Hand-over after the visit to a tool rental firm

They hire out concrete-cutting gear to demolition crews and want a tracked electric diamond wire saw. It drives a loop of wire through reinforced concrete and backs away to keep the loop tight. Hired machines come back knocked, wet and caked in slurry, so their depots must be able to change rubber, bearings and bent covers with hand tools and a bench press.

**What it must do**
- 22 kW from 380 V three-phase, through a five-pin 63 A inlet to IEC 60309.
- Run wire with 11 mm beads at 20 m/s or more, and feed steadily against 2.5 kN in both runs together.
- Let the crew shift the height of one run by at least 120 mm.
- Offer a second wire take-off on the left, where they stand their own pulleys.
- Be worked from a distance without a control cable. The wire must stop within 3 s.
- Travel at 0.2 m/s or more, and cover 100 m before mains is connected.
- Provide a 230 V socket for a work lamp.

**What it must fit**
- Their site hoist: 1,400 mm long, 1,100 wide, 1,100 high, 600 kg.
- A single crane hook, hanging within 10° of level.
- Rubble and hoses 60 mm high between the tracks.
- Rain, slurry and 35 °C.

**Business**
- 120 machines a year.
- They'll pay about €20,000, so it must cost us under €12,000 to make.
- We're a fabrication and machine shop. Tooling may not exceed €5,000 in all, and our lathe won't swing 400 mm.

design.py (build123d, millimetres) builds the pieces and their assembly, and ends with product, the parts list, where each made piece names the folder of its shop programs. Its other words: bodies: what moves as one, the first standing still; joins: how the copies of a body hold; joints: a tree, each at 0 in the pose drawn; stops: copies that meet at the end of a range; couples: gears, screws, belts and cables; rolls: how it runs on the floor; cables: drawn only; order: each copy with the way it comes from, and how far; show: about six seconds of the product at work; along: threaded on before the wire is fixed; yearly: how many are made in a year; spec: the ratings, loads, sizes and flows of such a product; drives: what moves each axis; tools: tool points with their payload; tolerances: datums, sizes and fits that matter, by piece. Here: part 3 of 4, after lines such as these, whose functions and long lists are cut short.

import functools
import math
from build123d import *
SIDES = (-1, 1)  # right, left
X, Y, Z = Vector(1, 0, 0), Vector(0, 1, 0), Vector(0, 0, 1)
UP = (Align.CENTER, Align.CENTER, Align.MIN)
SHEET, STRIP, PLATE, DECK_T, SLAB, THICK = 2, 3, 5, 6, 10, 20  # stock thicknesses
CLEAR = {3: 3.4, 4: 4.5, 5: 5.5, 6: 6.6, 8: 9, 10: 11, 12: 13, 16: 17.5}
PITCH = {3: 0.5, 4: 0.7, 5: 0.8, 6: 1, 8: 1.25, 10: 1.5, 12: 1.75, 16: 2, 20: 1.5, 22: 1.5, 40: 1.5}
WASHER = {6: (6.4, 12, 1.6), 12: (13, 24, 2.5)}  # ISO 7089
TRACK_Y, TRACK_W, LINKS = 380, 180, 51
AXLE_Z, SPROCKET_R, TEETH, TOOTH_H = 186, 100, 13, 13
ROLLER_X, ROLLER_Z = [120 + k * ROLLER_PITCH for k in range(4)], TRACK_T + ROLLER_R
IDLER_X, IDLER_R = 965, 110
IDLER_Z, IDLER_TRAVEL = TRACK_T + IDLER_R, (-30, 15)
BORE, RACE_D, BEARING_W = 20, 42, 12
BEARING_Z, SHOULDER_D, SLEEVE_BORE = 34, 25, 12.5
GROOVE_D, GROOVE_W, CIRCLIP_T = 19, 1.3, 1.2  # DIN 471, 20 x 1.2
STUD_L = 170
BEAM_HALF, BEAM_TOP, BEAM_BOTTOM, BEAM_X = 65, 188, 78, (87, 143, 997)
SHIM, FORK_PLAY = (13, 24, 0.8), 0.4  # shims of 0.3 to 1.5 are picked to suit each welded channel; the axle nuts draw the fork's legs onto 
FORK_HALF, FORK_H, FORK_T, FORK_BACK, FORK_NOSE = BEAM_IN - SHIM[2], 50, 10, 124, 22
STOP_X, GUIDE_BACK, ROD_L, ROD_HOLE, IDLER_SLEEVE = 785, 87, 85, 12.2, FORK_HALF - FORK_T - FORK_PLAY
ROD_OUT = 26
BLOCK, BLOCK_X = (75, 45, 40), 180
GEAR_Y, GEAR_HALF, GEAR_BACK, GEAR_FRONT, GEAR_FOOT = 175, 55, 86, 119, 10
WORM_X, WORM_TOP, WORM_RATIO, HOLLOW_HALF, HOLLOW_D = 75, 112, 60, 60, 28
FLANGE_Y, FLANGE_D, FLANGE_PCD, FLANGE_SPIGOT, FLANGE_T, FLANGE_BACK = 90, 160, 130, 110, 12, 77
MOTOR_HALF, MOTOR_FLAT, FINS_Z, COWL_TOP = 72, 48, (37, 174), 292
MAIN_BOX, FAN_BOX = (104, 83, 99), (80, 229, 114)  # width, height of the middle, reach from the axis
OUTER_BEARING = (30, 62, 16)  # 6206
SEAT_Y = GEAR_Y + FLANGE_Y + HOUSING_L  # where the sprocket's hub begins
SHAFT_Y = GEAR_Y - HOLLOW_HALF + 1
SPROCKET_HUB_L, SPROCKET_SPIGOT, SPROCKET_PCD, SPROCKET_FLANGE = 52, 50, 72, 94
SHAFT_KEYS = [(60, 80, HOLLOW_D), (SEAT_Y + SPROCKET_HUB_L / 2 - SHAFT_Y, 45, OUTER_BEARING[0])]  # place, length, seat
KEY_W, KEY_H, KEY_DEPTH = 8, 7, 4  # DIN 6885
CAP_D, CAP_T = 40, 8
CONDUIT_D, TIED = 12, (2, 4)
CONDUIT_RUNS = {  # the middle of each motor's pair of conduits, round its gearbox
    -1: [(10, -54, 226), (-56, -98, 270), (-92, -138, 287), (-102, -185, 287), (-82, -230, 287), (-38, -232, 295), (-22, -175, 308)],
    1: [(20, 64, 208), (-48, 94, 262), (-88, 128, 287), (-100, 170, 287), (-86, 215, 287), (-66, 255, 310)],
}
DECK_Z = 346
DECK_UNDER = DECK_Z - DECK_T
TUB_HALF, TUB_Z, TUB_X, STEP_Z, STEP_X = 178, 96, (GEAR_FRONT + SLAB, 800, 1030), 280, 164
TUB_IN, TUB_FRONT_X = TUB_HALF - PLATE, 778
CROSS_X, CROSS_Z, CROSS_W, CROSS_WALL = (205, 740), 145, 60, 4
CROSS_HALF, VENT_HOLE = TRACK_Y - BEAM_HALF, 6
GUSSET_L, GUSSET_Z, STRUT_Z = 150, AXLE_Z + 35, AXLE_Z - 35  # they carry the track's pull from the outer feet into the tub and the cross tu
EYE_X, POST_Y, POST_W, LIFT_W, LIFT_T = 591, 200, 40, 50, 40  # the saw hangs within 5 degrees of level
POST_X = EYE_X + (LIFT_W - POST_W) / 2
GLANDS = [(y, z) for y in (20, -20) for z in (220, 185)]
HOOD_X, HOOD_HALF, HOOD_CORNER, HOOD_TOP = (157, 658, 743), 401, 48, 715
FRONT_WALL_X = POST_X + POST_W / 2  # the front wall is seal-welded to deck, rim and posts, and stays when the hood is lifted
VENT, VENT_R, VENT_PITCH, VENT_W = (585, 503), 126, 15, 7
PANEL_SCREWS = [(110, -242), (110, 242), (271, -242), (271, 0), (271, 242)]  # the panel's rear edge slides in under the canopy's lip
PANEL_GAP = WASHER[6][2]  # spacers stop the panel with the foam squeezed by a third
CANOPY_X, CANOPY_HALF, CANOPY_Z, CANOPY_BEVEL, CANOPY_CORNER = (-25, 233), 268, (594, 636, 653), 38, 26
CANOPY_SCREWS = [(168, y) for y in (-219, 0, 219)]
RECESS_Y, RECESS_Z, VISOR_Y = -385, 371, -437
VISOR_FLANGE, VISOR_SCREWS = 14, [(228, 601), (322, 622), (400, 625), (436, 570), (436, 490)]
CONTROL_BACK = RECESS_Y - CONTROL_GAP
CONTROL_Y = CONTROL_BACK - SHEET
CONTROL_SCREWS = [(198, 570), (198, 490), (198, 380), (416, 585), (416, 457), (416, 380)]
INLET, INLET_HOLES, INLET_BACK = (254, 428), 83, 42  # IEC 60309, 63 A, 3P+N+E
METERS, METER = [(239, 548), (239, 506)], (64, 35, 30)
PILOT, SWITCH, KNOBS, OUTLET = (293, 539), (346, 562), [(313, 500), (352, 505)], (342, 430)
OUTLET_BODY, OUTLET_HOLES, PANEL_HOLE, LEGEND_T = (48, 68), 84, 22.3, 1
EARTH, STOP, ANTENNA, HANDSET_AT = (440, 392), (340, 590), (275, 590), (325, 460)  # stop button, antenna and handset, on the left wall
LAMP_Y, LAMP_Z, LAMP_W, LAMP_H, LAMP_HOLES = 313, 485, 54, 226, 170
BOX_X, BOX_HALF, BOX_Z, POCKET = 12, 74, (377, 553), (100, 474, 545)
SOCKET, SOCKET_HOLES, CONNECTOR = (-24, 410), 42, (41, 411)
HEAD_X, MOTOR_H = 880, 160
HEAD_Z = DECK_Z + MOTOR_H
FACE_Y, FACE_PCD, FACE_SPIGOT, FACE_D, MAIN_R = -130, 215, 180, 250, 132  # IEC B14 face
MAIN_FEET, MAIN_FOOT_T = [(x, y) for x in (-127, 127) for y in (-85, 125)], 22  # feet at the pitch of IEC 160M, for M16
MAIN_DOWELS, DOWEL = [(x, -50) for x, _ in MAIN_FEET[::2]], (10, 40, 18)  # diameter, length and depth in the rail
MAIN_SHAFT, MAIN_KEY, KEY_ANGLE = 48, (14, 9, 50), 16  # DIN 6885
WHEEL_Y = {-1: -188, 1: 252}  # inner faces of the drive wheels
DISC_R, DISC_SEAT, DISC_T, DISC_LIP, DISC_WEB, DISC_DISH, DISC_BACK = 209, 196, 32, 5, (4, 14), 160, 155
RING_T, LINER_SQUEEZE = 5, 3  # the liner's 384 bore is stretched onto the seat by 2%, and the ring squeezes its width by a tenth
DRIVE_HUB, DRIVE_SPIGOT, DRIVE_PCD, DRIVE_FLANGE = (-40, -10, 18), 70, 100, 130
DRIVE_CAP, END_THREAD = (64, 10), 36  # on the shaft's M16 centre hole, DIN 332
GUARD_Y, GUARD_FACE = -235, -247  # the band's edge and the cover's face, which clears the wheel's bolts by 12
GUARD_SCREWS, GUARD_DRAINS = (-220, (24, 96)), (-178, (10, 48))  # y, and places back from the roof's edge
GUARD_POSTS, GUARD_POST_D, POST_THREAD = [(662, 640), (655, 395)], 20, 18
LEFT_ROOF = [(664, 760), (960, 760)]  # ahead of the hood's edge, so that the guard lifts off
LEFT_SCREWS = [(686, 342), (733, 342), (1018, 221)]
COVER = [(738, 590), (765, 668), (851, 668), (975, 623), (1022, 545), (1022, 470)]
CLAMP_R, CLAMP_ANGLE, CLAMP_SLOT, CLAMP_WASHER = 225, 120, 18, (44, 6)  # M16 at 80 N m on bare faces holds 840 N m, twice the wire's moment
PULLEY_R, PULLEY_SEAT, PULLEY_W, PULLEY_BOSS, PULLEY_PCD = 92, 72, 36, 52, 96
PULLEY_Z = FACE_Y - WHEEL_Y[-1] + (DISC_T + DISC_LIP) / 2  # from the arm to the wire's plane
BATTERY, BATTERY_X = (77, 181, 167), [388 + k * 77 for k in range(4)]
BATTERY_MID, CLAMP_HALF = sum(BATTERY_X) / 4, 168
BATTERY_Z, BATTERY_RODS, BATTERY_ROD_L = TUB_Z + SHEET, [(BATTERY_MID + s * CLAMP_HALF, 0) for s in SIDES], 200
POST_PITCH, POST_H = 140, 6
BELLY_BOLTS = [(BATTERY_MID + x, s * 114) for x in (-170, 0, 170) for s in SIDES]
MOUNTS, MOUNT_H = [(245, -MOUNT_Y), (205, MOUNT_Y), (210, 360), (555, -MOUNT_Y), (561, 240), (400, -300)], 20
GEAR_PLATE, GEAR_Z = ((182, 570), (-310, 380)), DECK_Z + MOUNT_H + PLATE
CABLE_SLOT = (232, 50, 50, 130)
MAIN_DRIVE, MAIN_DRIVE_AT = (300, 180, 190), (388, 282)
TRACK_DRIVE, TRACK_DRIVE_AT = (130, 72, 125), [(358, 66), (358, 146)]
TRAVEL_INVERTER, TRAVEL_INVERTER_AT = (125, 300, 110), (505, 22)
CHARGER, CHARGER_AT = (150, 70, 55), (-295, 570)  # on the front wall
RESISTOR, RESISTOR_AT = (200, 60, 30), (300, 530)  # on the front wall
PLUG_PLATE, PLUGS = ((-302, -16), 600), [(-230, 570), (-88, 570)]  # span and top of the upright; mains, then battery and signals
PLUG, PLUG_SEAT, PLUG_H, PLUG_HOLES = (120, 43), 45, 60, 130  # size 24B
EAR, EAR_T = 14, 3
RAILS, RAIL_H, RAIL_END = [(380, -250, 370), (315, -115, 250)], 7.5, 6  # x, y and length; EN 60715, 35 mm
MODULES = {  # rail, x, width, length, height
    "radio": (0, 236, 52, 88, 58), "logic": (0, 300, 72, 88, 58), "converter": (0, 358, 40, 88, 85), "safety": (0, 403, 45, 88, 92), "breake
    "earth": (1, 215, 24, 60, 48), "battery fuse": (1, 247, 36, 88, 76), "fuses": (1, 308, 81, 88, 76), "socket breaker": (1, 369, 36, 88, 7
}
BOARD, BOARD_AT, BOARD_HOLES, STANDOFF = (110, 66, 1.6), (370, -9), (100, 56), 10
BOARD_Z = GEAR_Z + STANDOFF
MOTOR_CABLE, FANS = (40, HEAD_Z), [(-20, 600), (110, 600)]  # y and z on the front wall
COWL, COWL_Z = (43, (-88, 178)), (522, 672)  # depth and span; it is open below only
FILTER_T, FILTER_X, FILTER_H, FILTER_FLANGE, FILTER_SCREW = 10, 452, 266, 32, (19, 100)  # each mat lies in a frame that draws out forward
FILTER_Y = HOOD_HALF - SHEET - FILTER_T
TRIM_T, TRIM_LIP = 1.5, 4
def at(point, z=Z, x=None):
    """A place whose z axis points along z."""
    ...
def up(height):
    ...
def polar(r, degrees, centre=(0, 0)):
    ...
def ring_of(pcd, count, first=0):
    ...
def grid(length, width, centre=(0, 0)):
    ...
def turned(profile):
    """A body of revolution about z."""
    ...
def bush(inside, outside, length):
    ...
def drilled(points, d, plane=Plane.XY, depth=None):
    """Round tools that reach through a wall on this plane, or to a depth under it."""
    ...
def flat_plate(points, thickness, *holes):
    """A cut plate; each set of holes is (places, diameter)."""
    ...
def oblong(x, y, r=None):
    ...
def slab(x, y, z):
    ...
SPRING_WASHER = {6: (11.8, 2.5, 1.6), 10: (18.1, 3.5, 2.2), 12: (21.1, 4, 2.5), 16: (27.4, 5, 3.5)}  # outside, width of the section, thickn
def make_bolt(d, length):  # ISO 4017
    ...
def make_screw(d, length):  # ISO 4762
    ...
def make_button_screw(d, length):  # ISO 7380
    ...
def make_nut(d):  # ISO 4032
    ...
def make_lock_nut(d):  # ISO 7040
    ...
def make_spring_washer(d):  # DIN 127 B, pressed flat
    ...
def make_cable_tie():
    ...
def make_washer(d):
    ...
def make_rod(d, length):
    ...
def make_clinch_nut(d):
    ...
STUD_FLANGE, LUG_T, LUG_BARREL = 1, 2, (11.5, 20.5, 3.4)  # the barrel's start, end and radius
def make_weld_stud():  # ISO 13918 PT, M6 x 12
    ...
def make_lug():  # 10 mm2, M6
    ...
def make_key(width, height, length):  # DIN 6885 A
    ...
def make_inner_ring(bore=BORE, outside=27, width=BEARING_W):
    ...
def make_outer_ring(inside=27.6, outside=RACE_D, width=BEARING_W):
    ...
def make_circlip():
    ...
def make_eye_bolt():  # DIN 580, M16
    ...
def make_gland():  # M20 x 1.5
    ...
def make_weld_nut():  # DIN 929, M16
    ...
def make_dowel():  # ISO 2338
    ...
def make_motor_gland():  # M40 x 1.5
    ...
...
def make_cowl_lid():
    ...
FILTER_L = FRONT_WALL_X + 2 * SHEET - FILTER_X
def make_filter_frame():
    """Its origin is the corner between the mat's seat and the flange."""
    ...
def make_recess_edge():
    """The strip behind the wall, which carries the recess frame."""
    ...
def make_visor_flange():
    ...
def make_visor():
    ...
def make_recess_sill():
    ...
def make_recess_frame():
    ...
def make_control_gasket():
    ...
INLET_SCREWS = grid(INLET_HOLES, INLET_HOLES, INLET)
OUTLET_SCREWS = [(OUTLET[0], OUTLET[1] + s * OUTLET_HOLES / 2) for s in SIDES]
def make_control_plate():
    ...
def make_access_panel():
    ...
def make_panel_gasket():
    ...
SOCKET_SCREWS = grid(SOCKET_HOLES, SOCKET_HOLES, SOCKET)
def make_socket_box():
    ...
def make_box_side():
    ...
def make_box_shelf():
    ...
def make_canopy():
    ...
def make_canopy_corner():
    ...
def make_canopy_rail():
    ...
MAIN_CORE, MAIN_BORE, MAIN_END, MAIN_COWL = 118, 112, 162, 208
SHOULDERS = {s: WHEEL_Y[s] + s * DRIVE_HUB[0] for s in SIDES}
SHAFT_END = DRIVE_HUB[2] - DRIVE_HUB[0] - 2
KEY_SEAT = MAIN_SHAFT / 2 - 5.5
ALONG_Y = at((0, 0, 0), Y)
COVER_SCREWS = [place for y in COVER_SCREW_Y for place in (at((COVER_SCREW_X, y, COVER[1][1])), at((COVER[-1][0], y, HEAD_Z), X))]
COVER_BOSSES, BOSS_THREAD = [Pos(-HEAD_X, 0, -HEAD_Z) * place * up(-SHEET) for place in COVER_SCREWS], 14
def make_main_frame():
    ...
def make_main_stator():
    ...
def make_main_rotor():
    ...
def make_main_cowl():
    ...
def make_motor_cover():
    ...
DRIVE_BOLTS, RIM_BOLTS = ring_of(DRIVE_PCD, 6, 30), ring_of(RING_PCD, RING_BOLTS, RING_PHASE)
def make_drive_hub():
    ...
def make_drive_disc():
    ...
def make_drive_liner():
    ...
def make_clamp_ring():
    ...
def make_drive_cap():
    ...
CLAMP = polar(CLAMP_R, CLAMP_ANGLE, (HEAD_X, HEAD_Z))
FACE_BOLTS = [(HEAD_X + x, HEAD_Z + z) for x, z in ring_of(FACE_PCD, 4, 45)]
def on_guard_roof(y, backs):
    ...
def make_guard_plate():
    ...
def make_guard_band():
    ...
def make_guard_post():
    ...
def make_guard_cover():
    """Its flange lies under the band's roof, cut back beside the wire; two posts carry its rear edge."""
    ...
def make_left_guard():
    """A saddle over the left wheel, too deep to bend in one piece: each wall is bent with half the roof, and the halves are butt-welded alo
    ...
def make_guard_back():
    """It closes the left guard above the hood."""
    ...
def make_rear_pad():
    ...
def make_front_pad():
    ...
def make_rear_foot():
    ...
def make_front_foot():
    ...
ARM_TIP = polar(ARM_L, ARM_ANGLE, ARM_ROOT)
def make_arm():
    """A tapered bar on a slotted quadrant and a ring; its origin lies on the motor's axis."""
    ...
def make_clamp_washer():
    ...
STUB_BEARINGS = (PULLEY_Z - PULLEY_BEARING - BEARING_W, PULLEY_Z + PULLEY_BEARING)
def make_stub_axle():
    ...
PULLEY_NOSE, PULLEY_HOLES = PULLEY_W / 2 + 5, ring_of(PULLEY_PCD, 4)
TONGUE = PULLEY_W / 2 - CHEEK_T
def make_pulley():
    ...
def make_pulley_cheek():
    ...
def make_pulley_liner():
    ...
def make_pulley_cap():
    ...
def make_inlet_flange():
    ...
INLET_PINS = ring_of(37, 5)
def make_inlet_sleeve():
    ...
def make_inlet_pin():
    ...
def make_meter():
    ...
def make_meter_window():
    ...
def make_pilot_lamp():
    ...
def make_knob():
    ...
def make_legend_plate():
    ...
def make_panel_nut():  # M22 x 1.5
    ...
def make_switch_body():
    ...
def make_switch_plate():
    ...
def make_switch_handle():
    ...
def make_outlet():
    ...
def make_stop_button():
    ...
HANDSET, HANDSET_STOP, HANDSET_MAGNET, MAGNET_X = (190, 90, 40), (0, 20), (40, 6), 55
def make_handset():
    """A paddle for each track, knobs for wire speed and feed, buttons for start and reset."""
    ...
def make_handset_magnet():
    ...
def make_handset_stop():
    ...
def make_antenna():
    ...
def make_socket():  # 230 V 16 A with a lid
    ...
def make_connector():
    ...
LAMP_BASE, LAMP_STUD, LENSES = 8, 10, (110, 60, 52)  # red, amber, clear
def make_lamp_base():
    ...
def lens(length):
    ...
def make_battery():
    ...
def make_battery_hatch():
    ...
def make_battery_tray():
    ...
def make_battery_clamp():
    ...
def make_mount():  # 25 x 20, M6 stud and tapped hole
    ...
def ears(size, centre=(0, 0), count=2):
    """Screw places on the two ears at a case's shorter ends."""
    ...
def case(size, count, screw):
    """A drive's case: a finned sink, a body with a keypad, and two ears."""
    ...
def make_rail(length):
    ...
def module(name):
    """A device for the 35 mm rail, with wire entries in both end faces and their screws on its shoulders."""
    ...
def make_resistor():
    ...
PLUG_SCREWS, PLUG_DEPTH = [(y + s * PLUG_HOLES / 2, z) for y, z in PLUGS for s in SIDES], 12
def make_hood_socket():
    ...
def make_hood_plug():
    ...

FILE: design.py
DRIVE_SCREWS = ears(MAIN_DRIVE, MAIN_DRIVE_AT, 4)
CASE_SCREWS = [p for size, centre in (*[(TRACK_DRIVE, c) for c in TRACK_DRIVE_AT], (TRAVEL_INVERTER, TRAVEL_INVERTER_AT)) for p in ears(size, centre)]
RAIL_SCREWS = [(x + s * (length / 2 - RAIL_END), y) for x, y, length in RAILS for s in SIDES]
STANDOFFS = grid(*BOARD_HOLES, BOARD_AT)


def make_electrical_plate():
    *corners, (rear, left, r) = oblong(*GEAR_PLATE, 8)
    with BuildPart() as part:
        add(flat_plate([*corners, (rear + 22, left, r), (rear, left - 22, r)], PLATE, (MOUNTS, CLEAR[6]), (DRIVE_SCREWS, 5), (CASE_SCREWS + RAIL_SCREWS, 4), (STANDOFFS, 3)))
        with BuildSketch():
            with Locations(CABLE_SLOT[:2]):
                RectangleRounded(*CABLE_SLOT[2:], 12)
        extrude(amount=PLATE, mode=Mode.SUBTRACT)
    return part.part


def make_plug_plate():
    (right, left), top = PLUG_PLATE
    return flat_plate([(right, GEAR_Z), (left, GEAR_Z), (left, top, 8), (right, top, 8)], PLATE, (PLUG_SCREWS, 4))


def make_edge_trim():
    """A rubber channel round the cable slot."""
    grown = lambda by: (CABLE_SLOT[2] + 2 * by, CABLE_SLOT[3] + 2 * by, 12 + by)
    with BuildPart() as part:
        for z, height, outside in ((-TRIM_T, TRIM_T, TRIM_LIP), (0, PLATE, 0), (PLATE, TRIM_T, TRIM_LIP)):
            with BuildSketch(Plane.XY.offset(z)):
                RectangleRounded(*grown(outside))
                RectangleRounded(*grown(-TRIM_T), mode=Mode.SUBTRACT)
            extrude(amount=height)
    return part.part


def make_filter_mat():
    with BuildPart() as part:
        add(slab((-FILTER_L, -2 * SHEET), (0, FILTER_T), (-FILTER_H / 2, FILTER_H / 2)))
    return part.part


def make_standoff():
    flats, d = 5.5, 3
    with BuildPart() as part:
        Cylinder(0.59 * flats, STANDOFF, align=UP)
        chamfer(part.edges().filter_by(GeomType.CIRCLE), 0.08 * flats)
        with BuildSketch():
            RegularPolygon(flats / 2, 6, major_radius=False, rotation=30)
        extrude(amount=STANDOFF, mode=Mode.INTERSECT)
        add(drilled([(0, 0)], d, Plane.XY.offset(STANDOFF), 6), mode=Mode.SUBTRACT)
        core, neck = d / 2 - 0.65 * PITCH[d], 1.5 * PITCH[d]
        add(turned([(0, 0), (0, -6), (d / 2, -6, 0.6 * PITCH[d]), (d / 2, -neck), (core, -neck), (core, 0)]))
    return part.part


def make_output_board():
    return flat_plate(oblong((-BOARD[0] / 2, BOARD[0] / 2), (-BOARD[1] / 2, BOARD[1] / 2)), BOARD[2], (grid(*BOARD_HOLES), 3.2))


# Cooling fans, bought. Together they draw 200 m3/h through the filter mats and out of the front wall, 700 W at a rise of 10 K

FAN_S = 120  # side of the square frame
FAN_T = 38  # depth of the frame
FAN_P = 105  # pitch of the four screw holes
FAN_HOLE = 4.3  # screw hole
FAN_FL = 5  # thickness of each of the two flanges
FAN_BORE = 115.6  # air duct's inner diameter
FAN_HUB = 54  # rotor hub's diameter
FAN_BLADES = 5  # blades
FAN_ARMS = 4  # struts that hold the motor
FAN_ARM = 4.5  # depth of the struts
FAN_WIRE = 1.6  # lead's outer diameter


def make_fan_frame():
    with BuildPart() as frame:
        with BuildSketch(Plane.XY, Plane.XY.offset(FAN_T - FAN_FL)):
            RectangleRounded(FAN_S, FAN_S, (FAN_S - FAN_P) * 0.42)
        extrude(amount=FAN_FL)
        with Locations((0, 0, FAN_T / 2)):
            Cylinder(FAN_S / 2 - 0.2, FAN_T)
            Cylinder(FAN_BORE / 2, FAN_T, mode=Mode.SUBTRACT)
        with Locations((0, 0, FAN_ARM / 2)):
            Cylinder(FAN_HUB / 2, FAN_ARM)  # motor's base, with the circuit board inside
        reach = (FAN_BORE + 1 - FAN_HUB) / 2 + 1
        for k in range(FAN_ARMS):
            with Locations(Location((0, 0, 0), (0, 0, 360 / FAN_ARMS * k - 90)) * Location((FAN_HUB / 2 - 1 + reach / 2, 0, FAN_ARM / 2))):
                Box(reach, 2 * FAN_WIRE + 1.4, FAN_ARM)
        with Locations(*[(x, y, FAN_T / 2) for x in (-FAN_P / 2, FAN_P / 2) for y in (-FAN_P / 2, FAN_P / 2)]):
            Cylinder(FAN_HOLE / 2, FAN_T, mode=Mode.SUBTRACT)
        with Locations((0, -FAN_HUB / 2 + 1 - FAN_S / 2, FAN_WIRE / 2)):
            Box(2 * FAN_WIRE + 0.1, FAN_S, FAN_WIRE + 0.1, mode=Mode.SUBTRACT)  # the leads' channel, out through the flange
    return frame.part


def make_fan_rotor():
    low, high = FAN_ARM + 0.4, FAN_T - 0.5
    tall, tip = high - low - 0.8, FAN_BORE / 2 - 0.012 * FAN_S - 0.1
    with BuildPart() as blade:
        for r, lean in ((FAN_HUB / 2 - 0.6, 48), (tip + 2, 28)):
            c, s = math.cos(math.radians(lean)), math.sin(math.radians(lean))
            half = tall / s / 2 * 0.94
            with BuildSketch(Plane((r, 0, (low + high) / 2), (0, c, s), (1, 0, 0))):
                with BuildLine():
                    ThreePointArc((-half, 0), (0, half * 0.14 + 0.5 + FAN_S / 150), (half, 0))
                    ThreePointArc((half, 0), (0, half * 0.14), (-half, 0))
                make_face()
        loft()
        with Locations((0, 0, (low + high) / 2)):
            Cylinder(tip, high - low, mode=Mode.INTERSECT)
    with BuildPart() as rotor:
        with Locations((0, 0, (low + high) / 2)):
            Cylinder(FAN_HUB / 2, high - low)
        fillet(rotor.edges().group_by(Axis.Z)[-1], FAN_HUB * 0.04)
        for k in range(FAN_BLADES):
            add(blade.part.rotate(Axis.Z, 360 / FAN_BLADES * k))
    return rotor.part


def make_fan_leads():
    start, end = -FAN_HUB / 2 + 0.9, -FAN_S / 2 - 12
    with BuildPart() as leads:
        with Locations(*[Location((x, (start + end) / 2, FAN_WIRE / 2), (90, 0, 0)) for x in (-FAN_WIRE / 2, FAN_WIRE / 2)]):
            Cylinder(FAN_WIRE / 2 - 0.02, start - end)
    return leads.part


def on_side(point, y):
    """A fitting on a wall that faces right."""
    return at((point[0], y, point[1]), -Y)


def on_rear(point, x):
    """A fitting on a wall that faces back; its y points up."""
    return at((x, *point), -X, -Y)


def outward(s, x, y, z):
    """A place on one side of the machine whose z points away from its middle."""
    return at((x, s * y, z), s * Y)


FLIP = Rot(180, 0, 0)
ARM_PLACE = at((HEAD_X, FACE_Y, HEAD_Z), -Y)
STUB_PLACE = ARM_PLACE * Pos(*ARM_TIP)
PULLEY_PLACE = STUB_PLACE * up(PULLEY_Z) * Rot(0, 0, 5)
PLUG_X = GEAR_PLATE[0][0] + PLATE
FAN_SCREWS = grid(FAN_P, FAN_P)
EARTH_POINTS = {  # where each lug lies, its barrel along x; all but the hood's are weld studs
    "hood": at((EARTH[0], SHEET - HOOD_HALF, EARTH[1]), Y, Z),
    "deck": at((250, -345, DECK_Z + STUD_FLANGE), Z, X),
    "control plate": at((388, CONTROL_BACK + STUD_FLANGE, 480), Y, Z),
    "access panel": SLOPE_PLANE.location * at((150, 120, PANEL_GAP - STUD_FLANGE), -Z, -Y),
    "motor cover": at((790, 85, COVER[1][1] - SHEET - STUD_FLANGE), -Z, -Y),
}
KEY_WAY = Vector(polar(1, KEY_ANGLE)[0], 0, polar(1, KEY_ANGLE)[1])

if __name__ == "__main__":
    rollers = [outward(s, x, TRACK_Y, ROLLER_Z) for s in SIDES for x in ROLLER_X]
    idlers = [outward(s, IDLER_X, TRACK_Y, IDLER_Z) for s in SIDES]
    axles = rollers + idlers
    ends = lambda places, z: [place * turn * up(z) for place in places for turn in (Pos(), FLIP)]
    bearings = ends(axles, BEARING_Z) + [STUB_PLACE * up(z) for z in STUB_BEARINGS]
    gearboxes = [Pos(0, s * GEAR_Y, AXLE_Z) for s in SIDES]
    outputs = [outward(s, 0, GEAR_Y, AXLE_Z) for s in SIDES]
    worms = [place * Pos(WORM_X, 0) for place in gearboxes]
    motors = [place * up(WORM_TOP) for place in worms]
    shafts = [outward(s, 0, SHAFT_Y, AXLE_Z) for s in SIDES]
    housings = [place * up(FLANGE_Y) for place in outputs]
    sprocket_hubs = [outward(s, 0, SEAT_Y, AXLE_Z) for s in SIDES]
    shaft_caps = [cap_place for shaft, hub in zip(shafts, sprocket_hubs) for cap_place in (shaft * FLIP * up(1), hub * up(SPROCKET_HUB_L))]
    head = Pos(HEAD_X, 0, HEAD_Z)
    wheels = [at((HEAD_X, WHEEL_Y[s], HEAD_Z), s * Y, KEY_WAY) for s in SIDES]
    clamp = at((CLAMP[0], FACE_Y + THICK, CLAMP[1]), Y)
    sided = lambda x, y, z: [Pos(x, s * y, z) * (FLIP if s < 0 else Pos()) for s in SIDES]
    filters, guard_screws = sided(FRONT_WALL_X + 2 * SHEET, FILTER_Y, VENT[1]), on_guard_roof(*GUARD_SCREWS)
    on_front = lambda point, by=0: at((FRONT_WALL_X + SHEET + by, *point), X)
    plugs, handset = [at((PLUG_X, *p), X) for p in PLUGS], at((HANDSET_AT[0], HOOD_HALF, HANDSET_AT[1]), Y, -X)
    panel_screws = [SLOPE_PLANE.location * Pos(x, y) for x, y in PANEL_SCREWS]
    canopy_screws = [Pos(x, y, CANOPY_Z[2]) for x, y in CANOPY_SCREWS]
    lamps = [on_rear((s * LAMP_Y, LAMP_Z), HOOD_X[0]) for s in SIDES]
    lens_at = lambda k: Pos(0, sum(LENSES[:k]) + LENSES[k] / 2 - sum(LENSES) / 2, LAMP_BASE)
    inlet, switch, stop = on_side(INLET, CONTROL_Y), on_side(SWITCH, CONTROL_Y), at((STOP[0], HOOD_HALF, STOP[1]), Y)
    nutted = [*[on_side(p, CONTROL_Y) for p in (PILOT, *KNOBS)], on_rear(CONNECTOR, BOX_X), stop, at((ANTENNA[0], HOOD_HALF, ANTENNA[1]), Y)]
    battery_rods = [Pos(x, y) for x, y in BATTERY_RODS]
    belly_bolts = [at((x, y, TUB_Z - PLATE), -Z) for x, y in BELLY_BOLTS]
    battery_top = BATTERY_Z + BATTERY[2]
    on_rail = lambda name: Pos(MODULES[name][1], RAILS[MODULES[name][0]][1], GEAR_Z) * module(name)
    copies = lambda places, piece: [place * piece for place in places]
    washered = lambda places, d: [place * up(SPRING_WASHER[d][2]) for place in places]
    canopy_corner, fans = make_canopy_corner(), [on_rear(fan, FRONT_WALL_X) for fan in FANS]
    gearbox_bolts = [at((GEAR_FRONT - GEAR_FOOT, y, z), -X, Z) for y, z in GEARBOX_BOLTS]
    housing_screws = [place * Pos(x, y, FLANGE_T) for place in housings for x, y in HOUSING_BOLTS]
    sprocket_screws = [place * Pos(x, y, SPROCKET_FACE + THICK) for place in sprocket_hubs for x, y in SPROCKET_BOLTS]
    motor_bolts = [Pos(x, y, DECK_Z + MAIN_FOOT_T) for x, y in MOTOR_BOLTS]
    disc_screws = [place * Pos(x, y, DISC_WEB[1]) for place in wheels for x, y in DRIVE_BOLTS]
    drive_bolts = [place * up(DRIVE_HUB[2] + DRIVE_CAP[1]) for place in wheels]
    face_bolts = [on_side(p, FACE_Y - SLAB) for p in FACE_BOLTS]
    stub_bolt = STUB_PLACE * FLIP * up(THICK + CAP_T)
    lugs = list(EARTH_POINTS.values())

    assembly = Compound(children=[
        Pos() * make_tub(),  # Tub-1
        at((TUB_FRONT_X, 0, 0), X) * make_tub_front(),  # Tub front-1
        Pos() * make_tub_step(),  # Tub step-1
        at((GEAR_FRONT, 0, 0), X) * make_rear_plate(),  # Rear plate-1
        *copies([place * up(-SLAB / 2) for place in sided(TUB_X[0], TUB_HALF, GUSSET_Z)], make_rear_gusset()),  # Rear gusset
        *copies([place * up(-SLAB / 2) for place in sided(TUB_X[0], TUB_HALF, STRUT_Z)], make_rear_strut()),  # Rear strut
        *copies([at((x, CROSS_HALF, CROSS_Z), -Y) for x in CROSS_X], make_cross_tube()),  # Cross tube
        up(DECK_UNDER) * make_deck(),  # Deck-1
        Pos() * make_deck_skirt(),  # Deck skirt-1
        Pos() * make_deck_rim(),  # Deck rim-1
        Pos() * make_rim_seal(),  # Rim seal-1
        *copies([Pos(x, 0, DECK_UNDER) for x, _ in MOTOR_BOLTS[::2]], make_motor_rail()),  # Motor rail
        *copies([Pos(POST_X, s * POST_Y, DECK_Z) for s in SIDES], make_post()),  # Post
        Pos(EYE_X, 0, LIFT_TOP) * make_lifting_beam(),  # Lifting beam-1
        *copies([Pos(0, s * TRACK_Y) for s in SIDES], make_track_beam()),  # Track beam
        *copies([at((STOP_X + SLAB * (s < 0), s * TRACK_Y, IDLER_Z), s * X, s * Y) for s in SIDES], make_stop_plate()),  # Stop plate
        *copies([Pos(BLOCK_X, s * (TRACK_Y + BEAM_HALF - BLOCK[1] / 2), BEAM_TOP) for s in SIDES], make_beam_block()),  # Beam block
        *copies([at((0, s * TRACK_Y, 0), -Y) for s in SIDES], make_track()),  # Track
        *copies(rollers, make_roller()),  # Roller
        *copies(idlers, make_idler_hub()),  # Idler hub
        *copies([place * up(-THICK / 2) for place in idlers], make_idler_disc()),  # Idler disc
        *copies(rollers, make_roller_sleeve()),  # Roller sleeve
        *copies(idlers, make_idler_sleeve()),  # Idler sleeve
        *copies(bearings, make_inner_ring()),  # Bearing inner ring
        *copies(bearings, make_outer_ring()),  # Bearing outer ring
        *copies([place * up(BEARING_W + GROOVE_W - CIRCLIP_T) for place in bearings[:-2] + bearings[-1:]], make_circlip()),  # Circlip
        *copies([place * up(STUD_L / 2) for place in axles], make_rod(12, STUD_L)),  # Axle stud
        *copies(ends(axles, FORK_HALF), bush(*SHIM)),  # Axle shim
        *copies(ends(rollers, BEAM_HALF), make_washer(12)),  # Axle washer
        *copies(ends(idlers, BEAM_HALF), make_slot_cover()),  # Slot cover
        *copies(ends(rollers, BEAM_HALF + WASHER[12][2]) + ends(idlers, BEAM_HALF + PLATE), make_lock_nut(12)),  # Axle nut
        *copies(sided(IDLER_X, TRACK_Y, IDLER_Z), make_fork()),  # Fork
        *copies([at((IDLER_X - FORK_BACK + FORK_T, s * (TRACK_Y + ROD_OUT), IDLER_Z), X) for s in SIDES], make_rod(12, ROD_L)),  # Tension rod
        *copies([at((STOP_X + SLAB, s * (TRACK_Y + ROD_OUT), IDLER_Z), X) for s in SIDES], make_lock_nut(12)),  # Tension nut
        *copies([place * Pos(-GUIDE_BACK, 0) for place in ends(idlers, FORK_HALF)], bush(CLEAR[8], *SHIM[1:])),  # Guide shim
        *copies([place * Pos(-GUIDE_BACK, 0) for place in ends(idlers, BEAM_HALF + PLATE)], make_bolt(8, 20)),  # Guide bolt
        *copies(gearboxes, make_gearbox_housing()),  # Gearbox housing
        *copies(outputs, make_output_flange()),  # Gearbox flange
        *copies(outputs, make_worm_wheel()),  # Worm wheel
        *copies(worms, make_worm()),  # Worm
        *copies(ends(outputs, 26), bush(45, 75, 16)),  # Gearbox output bearing
        *copies(ends(outputs, 45), make_shaft_seal()),  # Gearbox seal
        *copies([place * up(-73.1) for place in worms], bush(25, 52, 15)),  # Worm bearing
        *copies([place * up(78) for place in worms], bush(35, 52, 22)),  # Worm input bearing
        *copies(motors, make_motor_frame()),  # Track motor frame
        *copies(motors, make_motor_stator()),  # Track motor stator
        *copies(motors, make_motor_rotor()),  # Track motor rotor
        *copies([place * up(z) for place in motors for z in (13, FINS_Z[1] - 14)], bush(20, 47, 14)),  # Track motor bearing
        *copies([place * up(FINS_Z[1]) for place in motors], make_motor_brake()),  # Track brake
        *copies([place * up(COWL_TOP - 48) for place in motors], make_blower()),  # Blower
        *copies(motors, make_motor_cowl()),  # Track motor cowl
        *copies(motors, connection_box(MAIN_BOX, MOTOR_HALF + 1)),  # Terminal box

        *copies([place * on_rear((0, MAIN_BOX[1]), -MAIN_BOX[2]) for place in motors], box_lid(MAIN_BOX, 12)),  # Terminal box lid
        *copies(motors, connection_box(FAN_BOX, MOTOR_HALF)),  # Blower box
        *copies([place * on_rear((0, FAN_BOX[1]), -FAN_BOX[2]) for place in motors], box_lid(FAN_BOX, 2)),  # Blower box lid
        *copies(gearbox_bolts, make_spring_washer(10)),  # Gearbox washer
        *copies(washered(gearbox_bolts, 10), make_bolt(10, 25)),  # Gearbox bolt
        *copies(shafts, make_sprocket_shaft()),  # Sprocket shaft
        *copies([place * at((SHAFT_KEYS[0][2] / 2 - KEY_DEPTH, 0, SHAFT_KEYS[0][0]), X, Z) for place in shafts], make_key(KEY_W, KEY_H, SHAFT_KEYS[0][1])),  # Gearbox key
        *copies([place * at((SHAFT_KEYS[1][2] / 2 - KEY_DEPTH, 0, SHAFT_KEYS[1][0]), X, Z) for place in shafts], make_key(KEY_W, KEY_H, SHAFT_KEYS[1][1])),  # Sprocket key
        *copies(housings, make_bearing_housing()),  # Bearing housing
        *copies(housing_screws, make_spring_washer(10)),  # Housing washer
        *copies(washered(housing_screws, 10), make_screw(10, 40)),  # Housing screw
        *copies([place * Pos(x, y, FLANGE_BACK) * FLIP for place in outputs for x, y in HOUSING_BOLTS], make_nut(10)),  # Housing nut
        *copies([place * up(-OUTER_BEARING[2]) for place in sprocket_hubs], make_inner_ring(OUTER_BEARING[0], 43, OUTER_BEARING[2])),  # Sprocket bearing inner ring
        *copies([place * up(-OUTER_BEARING[2]) for place in sprocket_hubs], make_outer_ring(43.6, *OUTER_BEARING[1:])),  # Sprocket bearing outer ring
        *copies(sprocket_hubs, make_sprocket_hub()),  # Sprocket hub
        *copies([place * up(SPROCKET_FACE) for place in sprocket_hubs], make_sprocket()),  # Sprocket
        *copies(sprocket_screws, make_spring_washer(10)),  # Sprocket washer
        *copies(washered(sprocket_screws, 10), make_screw(10, 35)),  # Sprocket screw
        *copies(shaft_caps, make_shaft_cap()),  # Shaft cap
        *copies([place * up(CAP_T) for place in shaft_caps], make_spring_washer(10)),  # Shaft washer
        *copies([place * up(CAP_T + SPRING_WASHER[10][2]) for place in shaft_caps], make_bolt(10, 25)),  # Shaft bolt
        *copies([at((GEAR_FRONT, y, z), -X) for y, z in GLANDS], make_gland()),  # Gland
        head * make_main_frame(),  # Main motor frame-1
        head * ALONG_Y * make_main_stator(),  # Main motor stator-1
        head * at((0, 0, 0), Y, KEY_WAY) * make_main_rotor(),  # Main motor rotor-1
        *copies([head * ALONG_Y * up(y) for y in (FACE_Y, MAIN_END - 27)], bush(55, 110, 27)),  # Main motor bearing
        head * ALONG_Y * make_main_cowl(),  # Main motor cowl-1
        *copies([Pos(HEAD_X + x, y, DECK_UNDER - DOWEL[2]) for x, y in MAIN_DOWELS], make_dowel()),  # Motor dowel
        *copies(motor_bolts, make_spring_washer(16)),  # Motor washer
        *copies(washered(motor_bolts, 16), make_bolt(16, 50)),  # Motor bolt
        Pos() * make_motor_cover(),  # Motor cover-1
        *copies(COVER_SCREWS, make_screw(6, 12)),  # Cover screw
        *copies([place * at((KEY_SEAT, 0, DRIVE_HUB[0] + SHAFT_END / 2), X, Z) for place in wheels], make_key(*MAIN_KEY)),  # Drive key
        *copies(wheels, make_drive_hub()),  # Drive hub
        *copies(wheels, make_drive_disc()),  # Drive disc
        *copies(wheels, make_drive_liner()),  # Drive liner
        *copies([place * up(DISC_T) for place in wheels], make_clamp_ring()),  # Clamp ring
        *copies([place * Pos(x, y, DISC_T + RING_T) for place in wheels for x, y in RIM_BOLTS], make_button_screw(8, 20)),  # Ring screw
        *copies(disc_screws, make_spring_washer(10)),  # Disc washer
        *copies(washered(disc_screws, 10), make_screw(10, 25)),  # Disc screw
        *copies([place * up(DRIVE_HUB[2]) for place in wheels], make_drive_cap()),  # Drive cap
        *copies(drive_bolts, make_spring_washer(16)),  # Drive washer
        *copies(washered(drive_bolts, 16), make_bolt(16, 40)),  # Drive bolt
        on_side((0, 0), FACE_Y) * make_guard_plate(),  # Guard plate-1
        Pos() * make_guard_band(),  # Guard band-1
        *copies([on_side(p, FACE_Y - SLAB) for p in GUARD_POSTS], make_guard_post()),  # Guard post
        Pos() * make_guard_cover(),  # Guard cover-1
        *copies(face_bolts, make_spring_washer(12)),  # Face washer
        *copies(washered(face_bolts, 12), make_bolt(12, 30)),  # Face bolt
        *copies([place * up(-STRIP - PLATE) * FLIP for place in guard_screws], make_clinch_nut(6)),  # Guard nut
        *copies(guard_screws, make_screw(6, 12)),  # Guard screw
        *copies([on_side(p, GUARD_FACE) for p in GUARD_POSTS], make_screw(8, 20)),  # Post screw
        Pos() * make_left_guard(),  # Left guard-1
        at((LEFT_ROOF[0][0], 0, 0), X) * make_guard_back(),  # Guard back-1
        up(DECK_Z) * make_rear_pad(),  # Rear pad-1
        up(DECK_Z) * make_front_pad(),  # Front pad-1
        up(DECK_Z + THICK) * make_rear_foot(),  # Rear foot-1
        up(DECK_Z + THICK) * make_front_foot(),  # Front foot-1
        *copies([Pos(x, y, DECK_Z + THICK + SLAB) for x, y in LEFT_SCREWS], make_screw(8, 20)),  # Left guard screw
        ARM_PLACE * up(-THICK) * make_arm(),  # Arm-1
        clamp * make_clamp_washer(),  # Clamp washer-1
        clamp * up(CLAMP_WASHER[1]) * make_bolt(16, 55),  # Clamp bolt-1
        clamp * FLIP * up(THICK + SLAB) * make_weld_nut(),  # Clamp nut-1
        STUB_PLACE * make_stub_axle(),  # Stub axle-1
        STUB_PLACE * FLIP * up(THICK) * make_stub_washer(),  # Stub washer-1
        stub_bolt * make_spring_washer(12),  # Stub lock washer-1
        stub_bolt * up(SPRING_WASHER[12][2]) * make_bolt(12, 30),  # Stub bolt-1
        PULLEY_PLACE * make_pulley(),  # Pulley-1
        PULLEY_PLACE * make_pulley_liner(),  # Pulley liner-1
        PULLEY_PLACE * up(TONGUE) * make_pulley_cheek(),  # Pulley cheek-1
        *copies([PULLEY_PLACE * Pos(x, y, PULLEY_W / 2) for x, y in PULLEY_HOLES], make_button_screw(6, 16)),  # Cheek screw
        PULLEY_PLACE * up(PULLEY_NOSE) * make_pulley_cap(),  # Pulley cap-1
        Pos() * make_hood_wall(),  # Hood wall-1
        Pos() * make_hood_roof(),  # Hood roof-1
        Pos() * make_left_shoulder(),  # Left shoulder-1
        Pos() * make_right_shoulder(),  # Right shoulder-1
        at((FRONT_WALL_X, 0, 0), X) * make_hood_front(),  # Hood front-1
        on_front((0, 0)) * make_front_seal(),  # Front seal-1
        Pos() * make_fan_cowl(),  # Fan cowl-1
        up(COWL_Z[1]) * make_cowl_lid(),  # Cowl lid-1
        Pos() * make_recess_edge(),  # Recess edge-1
        Pos() * make_visor(),  # Visor-1
        on_side((0, 0), -HOOD_HALF) * make_visor_flange(),  # Visor flange-1
        *copies([on_side(p, SHEET - HOOD_HALF) * FLIP for p in VISOR_SCREWS], make_clinch_nut(4)),  # Visor nut
        *copies([on_side(p, -HOOD_HALF - SHEET) for p in VISOR_SCREWS], make_button_screw(4, 8)),  # Visor screw
        up(RECESS_Z - SHEET) * make_recess_sill(),  # Recess sill-1
        on_side((0, 0), RECESS_Y + SHEET) * make_recess_frame(),  # Recess frame-1
        Pos() * make_socket_box(),  # Socket box-1
        *copies([on_side((0, 0), y) for y in (SHEET - BOX_HALF, BOX_HALF)], make_box_side()),  # Box side
        up(POCKET[1] - 2 * SHEET) * make_box_shelf(),  # Box shelf-1
        Pos() * make_canopy_rail(),  # Canopy rail-1
        *copies(hood_screws(), make_screw(6, 12)),  # Hood screw
        SLOPE_PLANE.location * make_panel_gasket(),  # Panel gasket-1
        *copies(panel_screws, make_washer(6)),  # Panel spacer
        SLOPE_PLANE.location * up(PANEL_GAP) * make_access_panel(),  # Access panel-1
        *copies([place * up(-SHEET) * FLIP for place in panel_screws] + [place * up(-2 * SHEET) * FLIP for place in canopy_screws], make_clinch_nut(6)),  # Hood nut
        *copies([place * up(PANEL_GAP + SHEET) for place in panel_screws], make_screw(6, 12)),  # Panel screw
        Pos() * make_canopy(),  # Canopy-1
        Pos() * canopy_corner,  # Canopy corner-1
        Pos(CANOPY_X[0] + CANOPY_HALF, -CANOPY_X[0] - CANOPY_HALF) * Rot(0, 0, 90) * canopy_corner,  # Canopy corner-2
        *copies(canopy_screws, make_screw(6, 10)),  # Canopy screw
        Pos(EYE_X, 0, LIFT_TOP) * make_eye_seat(),  # Eye seat-1
        Pos(EYE_X, 0, LIFT_TOP + CAP_T) * Rot(0, 0, 12) * make_eye_bolt(),  # Eye bolt-1
        on_side((0, 0), RECESS_Y) * make_control_gasket(),  # Control gasket-1
        on_side((0, 0), CONTROL_BACK) * make_control_plate(),  # Control plate-1
        *copies([on_side(p, CONTROL_Y) for p in CONTROL_SCREWS], make_button_screw(4, 8)),  # Control screw
        *copies([on_side(p, RECESS_Y + SHEET) * FLIP for p in CONTROL_SCREWS], make_clinch_nut(4)),  # Frame nut
        inlet * make_inlet_flange(),  # Inlet flange-1
        inlet * make_inlet_sleeve(),  # Inlet sleeve-1
        *copies([inlet * Pos(x, y, 42) for x, y in INLET_PINS], make_inlet_pin()),  # Inlet pin
        *copies([on_side(p, CONTROL_Y - 12) for p in INLET_SCREWS], make_screw(5, 20)),  # Inlet screw
        *copies([on_side(p, CONTROL_BACK) * FLIP for p in INLET_SCREWS], make_nut(5)),  # Inlet nut
        *copies([on_side(p, CONTROL_Y) for p in METERS], make_meter()),  # Meter
        *copies([on_side(p, CONTROL_Y - 4) for p in METERS], make_meter_window()),  # Meter window
        *copies(nutted[:3], make_legend_plate()),  # Legend plate
        nutted[0] * up(LEGEND_T) * make_pilot_lamp(),  # Pilot lamp-1
        *copies([place * up(LEGEND_T) for place in nutted[1:3]], make_knob()),  # Selector
        nutted[3] * make_connector(),  # Battery connector-1
        stop * make_stop_button(),  # Stop button-1
        nutted[5] * make_antenna(),  # Antenna-1
        *copies([handset * Pos(s * MAGNET_X, 0) for s in SIDES], make_handset_magnet()),  # Handset magnet
        handset * make_handset(),  # Handset-1
        handset * Pos(*HANDSET_STOP, HANDSET[2]) * make_handset_stop(),  # Handset stop-1
        *copies([place * up(-SHEET) * FLIP for place in nutted], make_panel_nut()),  # Panel nut
        switch * make_switch_body(),  # Main switch-1
        switch * make_switch_plate(),  # Main switch plate-1
        switch * up(7) * make_switch_handle(),  # Main switch handle-1
        on_side(OUTLET, CONTROL_Y) * make_outlet(),  # Travel breaker-1
        *copies([on_side(p, CONTROL_Y - 4) for p in OUTLET_SCREWS] + [on_rear(p, BOX_X - 4) for p in SOCKET_SCREWS], make_button_screw(4, 8)),  # Flange screw
        *copies([on_side(p, CONTROL_BACK) * FLIP for p in OUTLET_SCREWS] + [on_rear(p, BOX_X + SHEET) * FLIP for p in SOCKET_SCREWS], make_clinch_nut(4)),  # Fitting nut
        on_rear(SOCKET, BOX_X) * make_socket(),  # Auxiliary socket-1
        on_side(EARTH, -HOOD_HALF) * make_washer(6),  # Earth bolt washer-1
        on_side(EARTH, -HOOD_HALF) * up(WASHER[6][2]) * make_bolt(6, 16),  # Earth bolt-1
        *copies([place * up(-STUD_FLANGE) for place in lugs[1:]], make_weld_stud()),  # Earth stud
        *copies(lugs, make_lug()),  # Earth lug
        *copies([place * up(LUG_T) for place in lugs], make_spring_washer(6)),  # Earth washer
        *copies(washered([place * up(LUG_T) for place in lugs], 6), make_nut(6)),  # Earth nut
        *copies(fans, make_fan_frame()),  # Fan frame
        *copies(fans, make_fan_rotor()),  # Fan rotor
        *copies(fans, make_fan_leads()),  # Fan leads
        *copies([fan * Pos(x, y, -SHEET) * FLIP for fan in fans for x, y in FAN_SCREWS], make_clinch_nut(4)),  # Fan nut
        *copies([fan * Pos(x, y, FAN_T) for fan in fans for x, y in FAN_SCREWS], make_screw(4, 45)),  # Fan screw
        *copies(filters, make_filter_frame()),  # Filter frame
        *copies(filters, make_filter_mat()),  # Filter mat
        *copies([on_rear(p, FRONT_WALL_X) for p in FILTER_SCREWS], make_clinch_nut(6)),  # Filter nut
        *copies([on_front(p, SHEET) for p in FILTER_SCREWS], make_screw(6, 10)),  # Filter screw
        *copies([at(run[k], Vector(run[k + 1]) - Vector(run[k - 1]), Z) for run in CONDUIT_RUNS.values() for k in TIED], make_cable_tie()),  # Cable tie
        *copies(lamps, make_lamp_base()),  # Lamp base
        *copies([place * lens_at(0) for place in lamps], lens(LENSES[0])),  # Red lens
        *copies([place * lens_at(1) for place in lamps], lens(LENSES[1])),  # Amber lens
        *copies([place * lens_at(2) for place in lamps], lens(LENSES[2])),  # Clear lens
        *copies([at((HOOD_X[0] + SHEET, y, z), X) for y, z in LAMP_STUDS], make_nut(4)),  # Lamp nut
        Pos(EYE_X, 0, HOOD_TOP - SHEET) * make_grommet(),  # Grommet-1
        on_rear(MOTOR_CABLE, FRONT_WALL_X) * make_motor_gland(),  # Motor gland-1
        on_front(MOTOR_CABLE) * make_gland_nut(),  # Gland nut-1
        up(TUB_Z - PLATE) * make_battery_hatch(),  # Battery hatch-1
        *copies([Pos(x, y, TUB_Z + PLATE) for x, y in BELLY_BOLTS], make_clinch_nut(6)),  # Hatch nut
        *copies(belly_bolts, make_spring_washer(6)),  # Hatch washer
        *copies(washered(belly_bolts, 6), make_bolt(6, 16)),  # Hatch bolt
        Pos(BATTERY_MID, 0, TUB_Z) * make_battery_tray(),  # Battery tray-1
        *copies([Pos(x, 0, BATTERY_Z) * Rot(0, 0, 180 * (k % 2)) for k, x in enumerate(BATTERY_X)], make_battery()),  # Battery
        Pos(BATTERY_MID, 0, battery_top) * make_battery_clamp(),  # Battery clamp-1
        *copies([place * up(battery_top + 15) for place in battery_rods], make_rod(8, BATTERY_ROD_L)),  # Battery rod
        *copies([place * seat for seat in (up(TUB_Z - PLATE) * FLIP, up(battery_top + SHEET)) for place in battery_rods], make_lock_nut(8)),  # Battery nut
        *copies([Pos(x, y, DECK_Z) for x, y in MOUNTS], make_mount()),  # Rubber mount
        up(GEAR_Z - PLATE) * make_electrical_plate(),  # Electrical plate-1
        at((PLUG_X - PLATE, 0, 0), X) * make_plug_plate(),  # Plug plate-1
        *copies(plugs, make_hood_socket()),  # Hood socket
        *copies([place * up(PLUG_SEAT) for place in plugs], make_hood_plug()),  # Hood plug
        *copies([at((PLUG_X + EAR_T, *p), X) for p in PLUG_SCREWS], make_button_screw(4, 8)),  # Socket screw
        Pos(*CABLE_SLOT[:2], GEAR_Z - PLATE) * make_edge_trim(),  # Edge trim-1
        *copies([Pos(x, y, GEAR_Z) for x, y in MOUNTS], make_screw(6, 12)),  # Mount screw
        Pos(*MAIN_DRIVE_AT, GEAR_Z) * case(MAIN_DRIVE, 4, 5),  # Main inverter-1
        *copies([Pos(x, y, GEAR_Z + EAR_T) for x, y in DRIVE_SCREWS], make_screw(5, 10)),  # Inverter screw
        *copies([Pos(x, y, GEAR_Z) for x, y in TRACK_DRIVE_AT], case(TRACK_DRIVE, 2, 4)),  # Track inverter
        Pos(*TRAVEL_INVERTER_AT, GEAR_Z) * case(TRAVEL_INVERTER, 2, 4),  # Battery inverter-1
        on_rear(CHARGER_AT, FRONT_WALL_X) * Rot(0, 0, 90) * case(CHARGER, 2, 4),  # Charger-1
        on_rear(RESISTOR_AT, FRONT_WALL_X) * Rot(0, 0, 90) * make_resistor(),  # Braking resistor-1
        *copies([on_front(p) for p in WALL_SCREWS], make_clinch_nut(4)),  # Wall nut
        *copies([on_rear(p, FRONT_WALL_X - EAR_T) for p in WALL_SCREWS], make_button_screw(4, 8)),  # Wall screw
        *copies([Pos(x, y, GEAR_Z + EAR_T) for x, y in CASE_SCREWS] + [Pos(x, y, GEAR_Z + 1) for x, y in RAIL_SCREWS], make_button_screw(4, 8)),  # Case screw
        Pos(*RAILS[0][:2], GEAR_Z) * make_rail(RAILS[0][2]),  # Rail-1
        Pos(*RAILS[1][:2], GEAR_Z) * make_rail(RAILS[1][2]),  # Short rail-1
        on_rail("breaker"),  # Breaker-1
        on_rail("contactor"),  # Contactor-1
        on_rail("safety"),  # Safety relay-1
        on_rail("converter"),  # Converter-1
        on_rail("logic"),  # Logic controller-1
        on_rail("radio"),  # Radio receiver-1
        on_rail("earth"),  # Earth terminal-1
        on_rail("socket breaker"),  # Socket breaker-1
        on_rail("fuses"),  # Fuse holder-1
        on_rail("battery fuse"),  # Battery fuse-1
        on_rail("feed breaker"),  # Feed breaker-1
        *copies([Pos(x, y, GEAR_Z) for x, y in STANDOFFS], make_standoff()),  # Standoff
        Pos(*BOARD_AT, BOARD_Z) * make_output_board(),  # Output board-1
        *copies([Pos(x, y, BOARD_Z + BOARD[2]) for x, y in STANDOFFS], make_screw(3, 6)),  # Board screw
    ])


def n(piece, *numbers):
    return [f"{piece}-{k}" for k in numbers or (1,)]


def every(piece, count):
    return n(piece, *range(1, count + 1))


def nth(piece, k, each=1):
    """The copies of a piece that belong to the k-th of several like units."""
    return n(piece, *range(k * each + 1, (k + 1) * each + 1))


def made_of(material, finish, *names):
    return {name: {"folder": name.lower().replace(" ", "_"), "material": material, "finish": finish} for name in names}


def standard(size, *names, finish="zinc steel"):
    return {name: {"bought": size, "finish": finish} for name in names}


def unit(bought, *parts):
    """A bought unit; each of its parts is (name, material, finish, grams) and then its threads."""
    return {name: {"bought": bought, "material": material, "finish": finish, "grams": grams, **({"threads": threads} if threads else {})} for name, material, finish, grams, *threads in parts}


def spring_washers(d, grams, *names):
    outside, width, thickness = SPRING_WASHER[d]
    return {name: {"bought": f"spring lock washer M{d}, DIN 127 B, {outside} x {width} x {thickness}", "material": "zinc steel", "finish": "zinc steel", "grams": grams} for name in names}


def thread(d, start, end, male=False):
    return {"male": male, "d": d, "pitch": PITCH[d], "from": list(start), "to": list(end)}


def put(names, way=Z, travel=60, **more):
    return {"put": names, "from": list(way), "travel": travel, **more}


def each(names, ways, travel=60):
    return [put([name], way, travel) for name, way in zip(names, ways)]


def group(name, steps, way=Z, travel=60, **more):
    return [{"group": name, "steps": steps}, put([f"@{name}"], way, travel, **more)]


def joined(how, base, *others):
    return [[other, base, how] for other in others]


RED, BLACK, SILVER, CAST = "#e2160f paint", "#141516 paint", "#b9c1c9 paint", "#c4c9cd paint"
S235, DC01, ALU = "mild steel S235", "steel DC01", "aluminium 6061-T6"
GEARMOTOR = "worm gearbox NMRV075 60:1 with brake motor IEC 80 B14, 1.1 kW 230/400 V 1400 rpm 7.5 N m, 8 N m brake 24 V and blower"
MAIN_MOTOR = "permanent-magnet motor 22 kW 380 V 43 A 1000 rpm 210 N m, shaft height 160, dowelled feet, B14 face with a turned rim, two 48 mm shaft ends, cover bosses, thermistor"
HAND = dict(enumerate(("right", "left")))
PANEL_THREAD = thread(22, (0, 0, 0), (0, 0, -14), True)

pieces = {
    **made_of(S235, BLACK, "Tub", "Tub front", "Tub step", "Rear plate", "Rear gusset", "Rear strut", "Cross tube", "Deck", "Deck skirt", "Deck rim", "Motor rail", "Post", "Lifting beam", "Track beam", "Stop plate", "Beam block"),
    **made_of(S235, BLACK, "Idler disc", "Battery hatch", "Clamp ring", "Guard plate", "Guard band", "Guard post", "Guard cover", "Left guard", "Guard back", "Rear pad", "Front pad", "Rear foot", "Front foot", "Arm", "Pulley cap", "Battery tray", "Battery clamp"),
    **made_of("cast iron", "#c4121a paint", "Roller"),
    **made_of("wear steel 450 HB", BLACK, "Sprocket"),
    **made_of("steel C45", BLACK, "Sprocket hub", "Idler hub"),
    **made_of("structural steel S355", "zinc steel", "Fork", "Drive cap", "Clamp washer"),
    **made_of(S235, "zinc steel", "Roller sleeve", "Idler sleeve", "Slot cover", "Shaft cap", "Stub washer", "Eye seat", "Pulley cheek", "Electrical plate", "Plug plate"),
    **made_of("steel C45", "zinc steel", "Drive hub", "Stub axle"),
    **made_of("alloy steel 42CrMo4", "blackened steel", "Sprocket shaft"),
    **made_of(ALU, "aluminium", "Bearing housing", "Drive disc", "Pulley"),
    **made_of(DC01, RED, "Hood wall", "Hood roof", "Left shoulder", "Right shoulder", "Recess edge", "Recess sill", "Recess frame", "Socket box", "Box side", "Box shelf", "Canopy rail"),
    **made_of(DC01, RED, "Access panel", "Visor", "Visor flange", "Canopy", "Canopy corner", "Control plate", "Motor cover"),
    **made_of(DC01, BLACK, "Hood front", "Fan cowl", "Cowl lid", "Filter frame"),
    **made_of("FR4", "green", "Output board"),
    **unit("rubber track 180 x 52 x 51, steel cord and forged inserts", ("Track", "rubber", "#3a3b3c rubber", 22000)),
    **unit(
        GEARMOTOR,
        ("Gearbox housing", "aluminium A380", CAST, 4300),
        ("Gearbox flange", "aluminium A380", CAST, 700),
        ("Worm wheel", "phosphor bronze", "#6b6258 steel", 2900),
        ("Worm", "case-hardening steel 16MnCr5", "steel", 950),
        ("Gearbox output bearing", "bearing steel 100Cr6", "steel", 240),
        ("Gearbox seal", "rubber NBR", "black rubber", 30),
        ("Worm bearing", "bearing steel 100Cr6", "steel", 130),
        ("Worm input bearing", "bearing steel 100Cr6", "steel", 140),
        ("Track motor frame", "aluminium A380", SILVER, 2400),
        ("Track motor stator", "electrical steel M400-50A", "copper", 5000),
        ("Track motor rotor", "steel C45", "steel", 3000),
        ("Track motor bearing", "bearing steel 100Cr6", "steel", 105),
        ("Track brake", S235, "zinc steel", 1500),
        ("Blower", "PA6", "black plastic", 450),
        ("Track motor cowl", DC01, SILVER, 700),
        ("Terminal box", "aluminium A380", SILVER, 220),
        ("Terminal box lid", "aluminium A380", SILVER, 110),
        ("Blower box", "aluminium A380", SILVER, 170),
        ("Blower box lid", "aluminium A380", SILVER, 60),
    ),
    **unit(
        MAIN_MOTOR,
        ("Main motor frame", "cast iron", "#4a4d52 paint", 41000, *[thread(12, (x, FACE_Y, z), (x, FACE_Y + 24, z)) for x, z in ring_of(FACE_PCD, 4, 45)], *[thread(6, boss.position, (boss * up(-BOSS_THREAD)).position) for boss in COVER_BOSSES]),
        ("Main motor stator", "electrical steel M270-35A", "copper", 35000),
        ("Main motor rotor", "steel C45", "steel", 40000, *[thread(16, (0, 0, SHOULDERS[s] + s * SHAFT_END), (0, 0, SHOULDERS[s] + s * (SHAFT_END - END_THREAD))) for s in SIDES]),
        ("Main motor bearing", "bearing steel 100Cr6", "steel", 1080),
        ("Main motor cowl", DC01, "#4a4d52 paint", 1270),
    ),
    **standard("BEARING 6004 2RS C3", "Bearing inner ring", "Bearing outer ring", finish="steel"),
    **unit("ball bearing 6206-2RS C3, 30 x 62 x 16", ("Sprocket bearing inner ring", "bearing steel 100Cr6", "steel", 70), ("Sprocket bearing outer ring", "bearing steel 100Cr6", "steel", 130)),
    "Circlip": {"bought": "shaft circlip DIN 471 20 x 1.2, groove 19 x 1.3", "material": "spring steel", "finish": "blackened spring steel", "grams": 1.3, "flexible": True},
    **unit("parallel key DIN6885 A 8 x 7 x 80, steel C45", ("Gearbox key", "steel C45", "bright steel", 34)),
    **unit("parallel key DIN6885 A 8 x 7 x 45, steel C45", ("Sprocket key", "steel C45", "bright steel", 19)),
    **unit("parallel key DIN6885 A 14 x 9 x 50, steel C45", ("Drive key", "steel C45", "bright steel", 46)),
    **unit("wire saw drive wheel liner 452 x 384 x 30", ("Drive liner", "rubber NR", "black rubber", 1170)),
    **unit("wire saw guide pulley liner 184 x 118 x 36, tongue 29 wide", ("Pulley liner", "rubber NR", "black rubber", 530)),
    **unit("eye bolt DIN580 M16, 700 kg, steel C15E, zinc-plated", ("Eye bolt", "forged steel C15E", "zinc steel", 273, thread(16, (0, 0, 0), (0, 0, -27), True))),
    **unit("conduit gland M20 x 1.5 for 12 mm", ("Gland", "PA6", "black plastic", 12, thread(20, (0, 0, 0), (0, 0, -SLAB), True))),
    **unit("cable gland M40 x 1.5 for 19 to 28 mm, IP68, with lock nut", ("Motor gland", "PA6", "black plastic", 45, thread(40, (0, 0, 0), (0, 0, -12), True)), ("Gland nut", "PA6", "black plastic", 6, thread(40, (0, 0, 0), (0, 0, 6)))),
    "Grommet": {"bought": "rubber grommet for a 39 mm hole, 39 x 35, 2 mm panel", "material": "rubber EPDM", "finish": "light grey rubber", "grams": 3, "flexible": True},
    **unit("hexagon weld nut M16, DIN 929, for bolts of class 8.8", ("Clamp nut", S235, BLACK, 29, thread(16, (0, 0, 0), (0, 0, 13)))),
    **unit("shim washer 13 x 24, 0.3 to 1.5 thick", ("Axle shim", "stainless steel 304", "stainless steel", 2)),
    **unit("shim washer 9 x 24, 0.3 to 1.5 thick", ("Guide shim", "stainless steel 304", "stainless steel", 2.5)),
    **unit("rubber buffer mount 25 x 20 M6, stud and tapped hole", ("Rubber mount", "rubber", "black rubber", 28, thread(6, (0, 0, 0), (0, 0, -10), True), thread(6, (0, 0, MOUNT_H), (0, 0, MOUNT_H - 9)))),
    **unit("male-female hexagon standoff M3 x 10 + 6, 5.5 across flats, brass", ("Standoff", "brass", "brass", 2.23, thread(3, (0, 0, -0.75), (0, 0, -6), True), thread(3, (0, 0, STANDOFF), (0, 0, STANDOFF - 6)))),
    **unit("panel inlet IEC 60309, 63 A 400 V 3P+N+E, IP67", ("Inlet flange", "PA6", "#9fb4c8 plastic", 380), ("Inlet sleeve", "PA6", "#ef2b45 plastic", 130), ("Inlet pin", "brass", "nickel", 22)),
    **unit("snap-in panel meter 64 x 35, 24 V", ("Meter", "ABS", "black plastic", 45), ("Meter window", "PC", "#27403a plastic", 1)),
    **unit("pilot lamp 22 mm, 24 V, yellow", ("Pilot lamp", "PC", "#ffb000 plastic", 20, PANEL_THREAD)),
    **unit("selector switch 22 mm with key lug and sealing cap, 24 V 3 A", ("Selector", "PA6", "#b4c0ca plastic", 45, PANEL_THREAD)),
    **unit("panel battery connector 22 mm, 2 poles, 48 V 50 A, capped", ("Battery connector", "PA6", "#ff6a10 plastic", 30, PANEL_THREAD)),
    **unit("emergency stop button 22 mm with key lug, 40 mm head, twist release, 2 NC", ("Stop button", "PA6", "red plastic", 56, PANEL_THREAD)),
    **unit("legend plate for 22 mm switches, 27 x 38, blank", ("Legend plate", "ABS", "black plastic", 0.7)),
    **unit("slotted ring nut M22x1.5", ("Panel nut", "PA6", "black plastic", 3, thread(22, (0, 0, 0), (0, 0, 4)))),
    **unit("rotary main switch 63 A 400 V, 3 poles and neutral, centre mount with two locating pegs", ("Main switch", "PA6", "black plastic", 330, thread(22, (0, 0, 0), (0, 0, 7), True)), ("Main switch plate", "ABS", "#d8d8d2 plastic", 25, thread(22, (0, 0, 0), (0, 0, 7))), ("Main switch handle", "ABS", "#26282b plastic", 20)),
    **unit("panel circuit breaker 48 V DC 100 A, 2 poles, under a flap", ("Travel breaker", "PA6", "black plastic", 260)),
    **unit("panel socket 230 V 16 A with lid, IP54", ("Auxiliary socket", "PA6", "#0b6fe0 plastic", 60)),
    **unit("LED tail lamp 24 V 5 W, 226 x 54, two M4 studs", ("Lamp base", "ABS", "chrome", 90, *[thread(4, (0, s * LAMP_HOLES / 2, 0), (0, s * LAMP_HOLES / 2, -LAMP_STUD), True) for s in SIDES]), ("Red lens", "PC", "#9c0713 plastic", 30), ("Amber lens", "PC", "#f07c08 plastic", 17), ("Clear lens", "PC", "#e6e2e4 plastic", 15)),
    **unit("sealed lead-acid traction battery 12 V 20 Ah, 100 A for 3 minutes, 181 x 77 x 167", ("Battery", "ABS", "dark grey plastic", 6000, *[thread(5, (0, s * POST_PITCH / 2, BATTERY[2] + POST_H), (0, s * POST_PITCH / 2, BATTERY[2] + POST_H - 10)) for s in SIDES])),
    **unit("clip-on fuse switch 22 x 58, 80 V DC, with a fuse of 125 A", ("Battery fuse", "PA6", "red plastic", 210)),
    **unit("radio handset 433 MHz with stop, reset, two paddles and pockets for two magnets, IP65", ("Handset", "ABS", "yellow plastic", 520, thread(22, (*HANDSET_STOP, HANDSET[2]), (*HANDSET_STOP, HANDSET[2] - 16))), ("Handset stop", "PA6", "red plastic", 20, PANEL_THREAD)),
    **unit("coded modular connector, size 24B, 400 V, contacts of 100 A, 70 A and 10 A, with locking levers", ("Hood socket", "aluminium A380", "grey paint", 430), ("Hood plug", "aluminium A380", "grey paint", 460)),
    **unit("braking resistor 100 ohm, 5 kW for 3 s, in an aluminium case with a thermal switch", ("Braking resistor", ALU, "aluminium", 650)),
    **unit("puck antenna 433 MHz, 46 x 15, 22 mm mount, IP67", ("Antenna", "ABS", "black plastic", 40, PANEL_THREAD)),
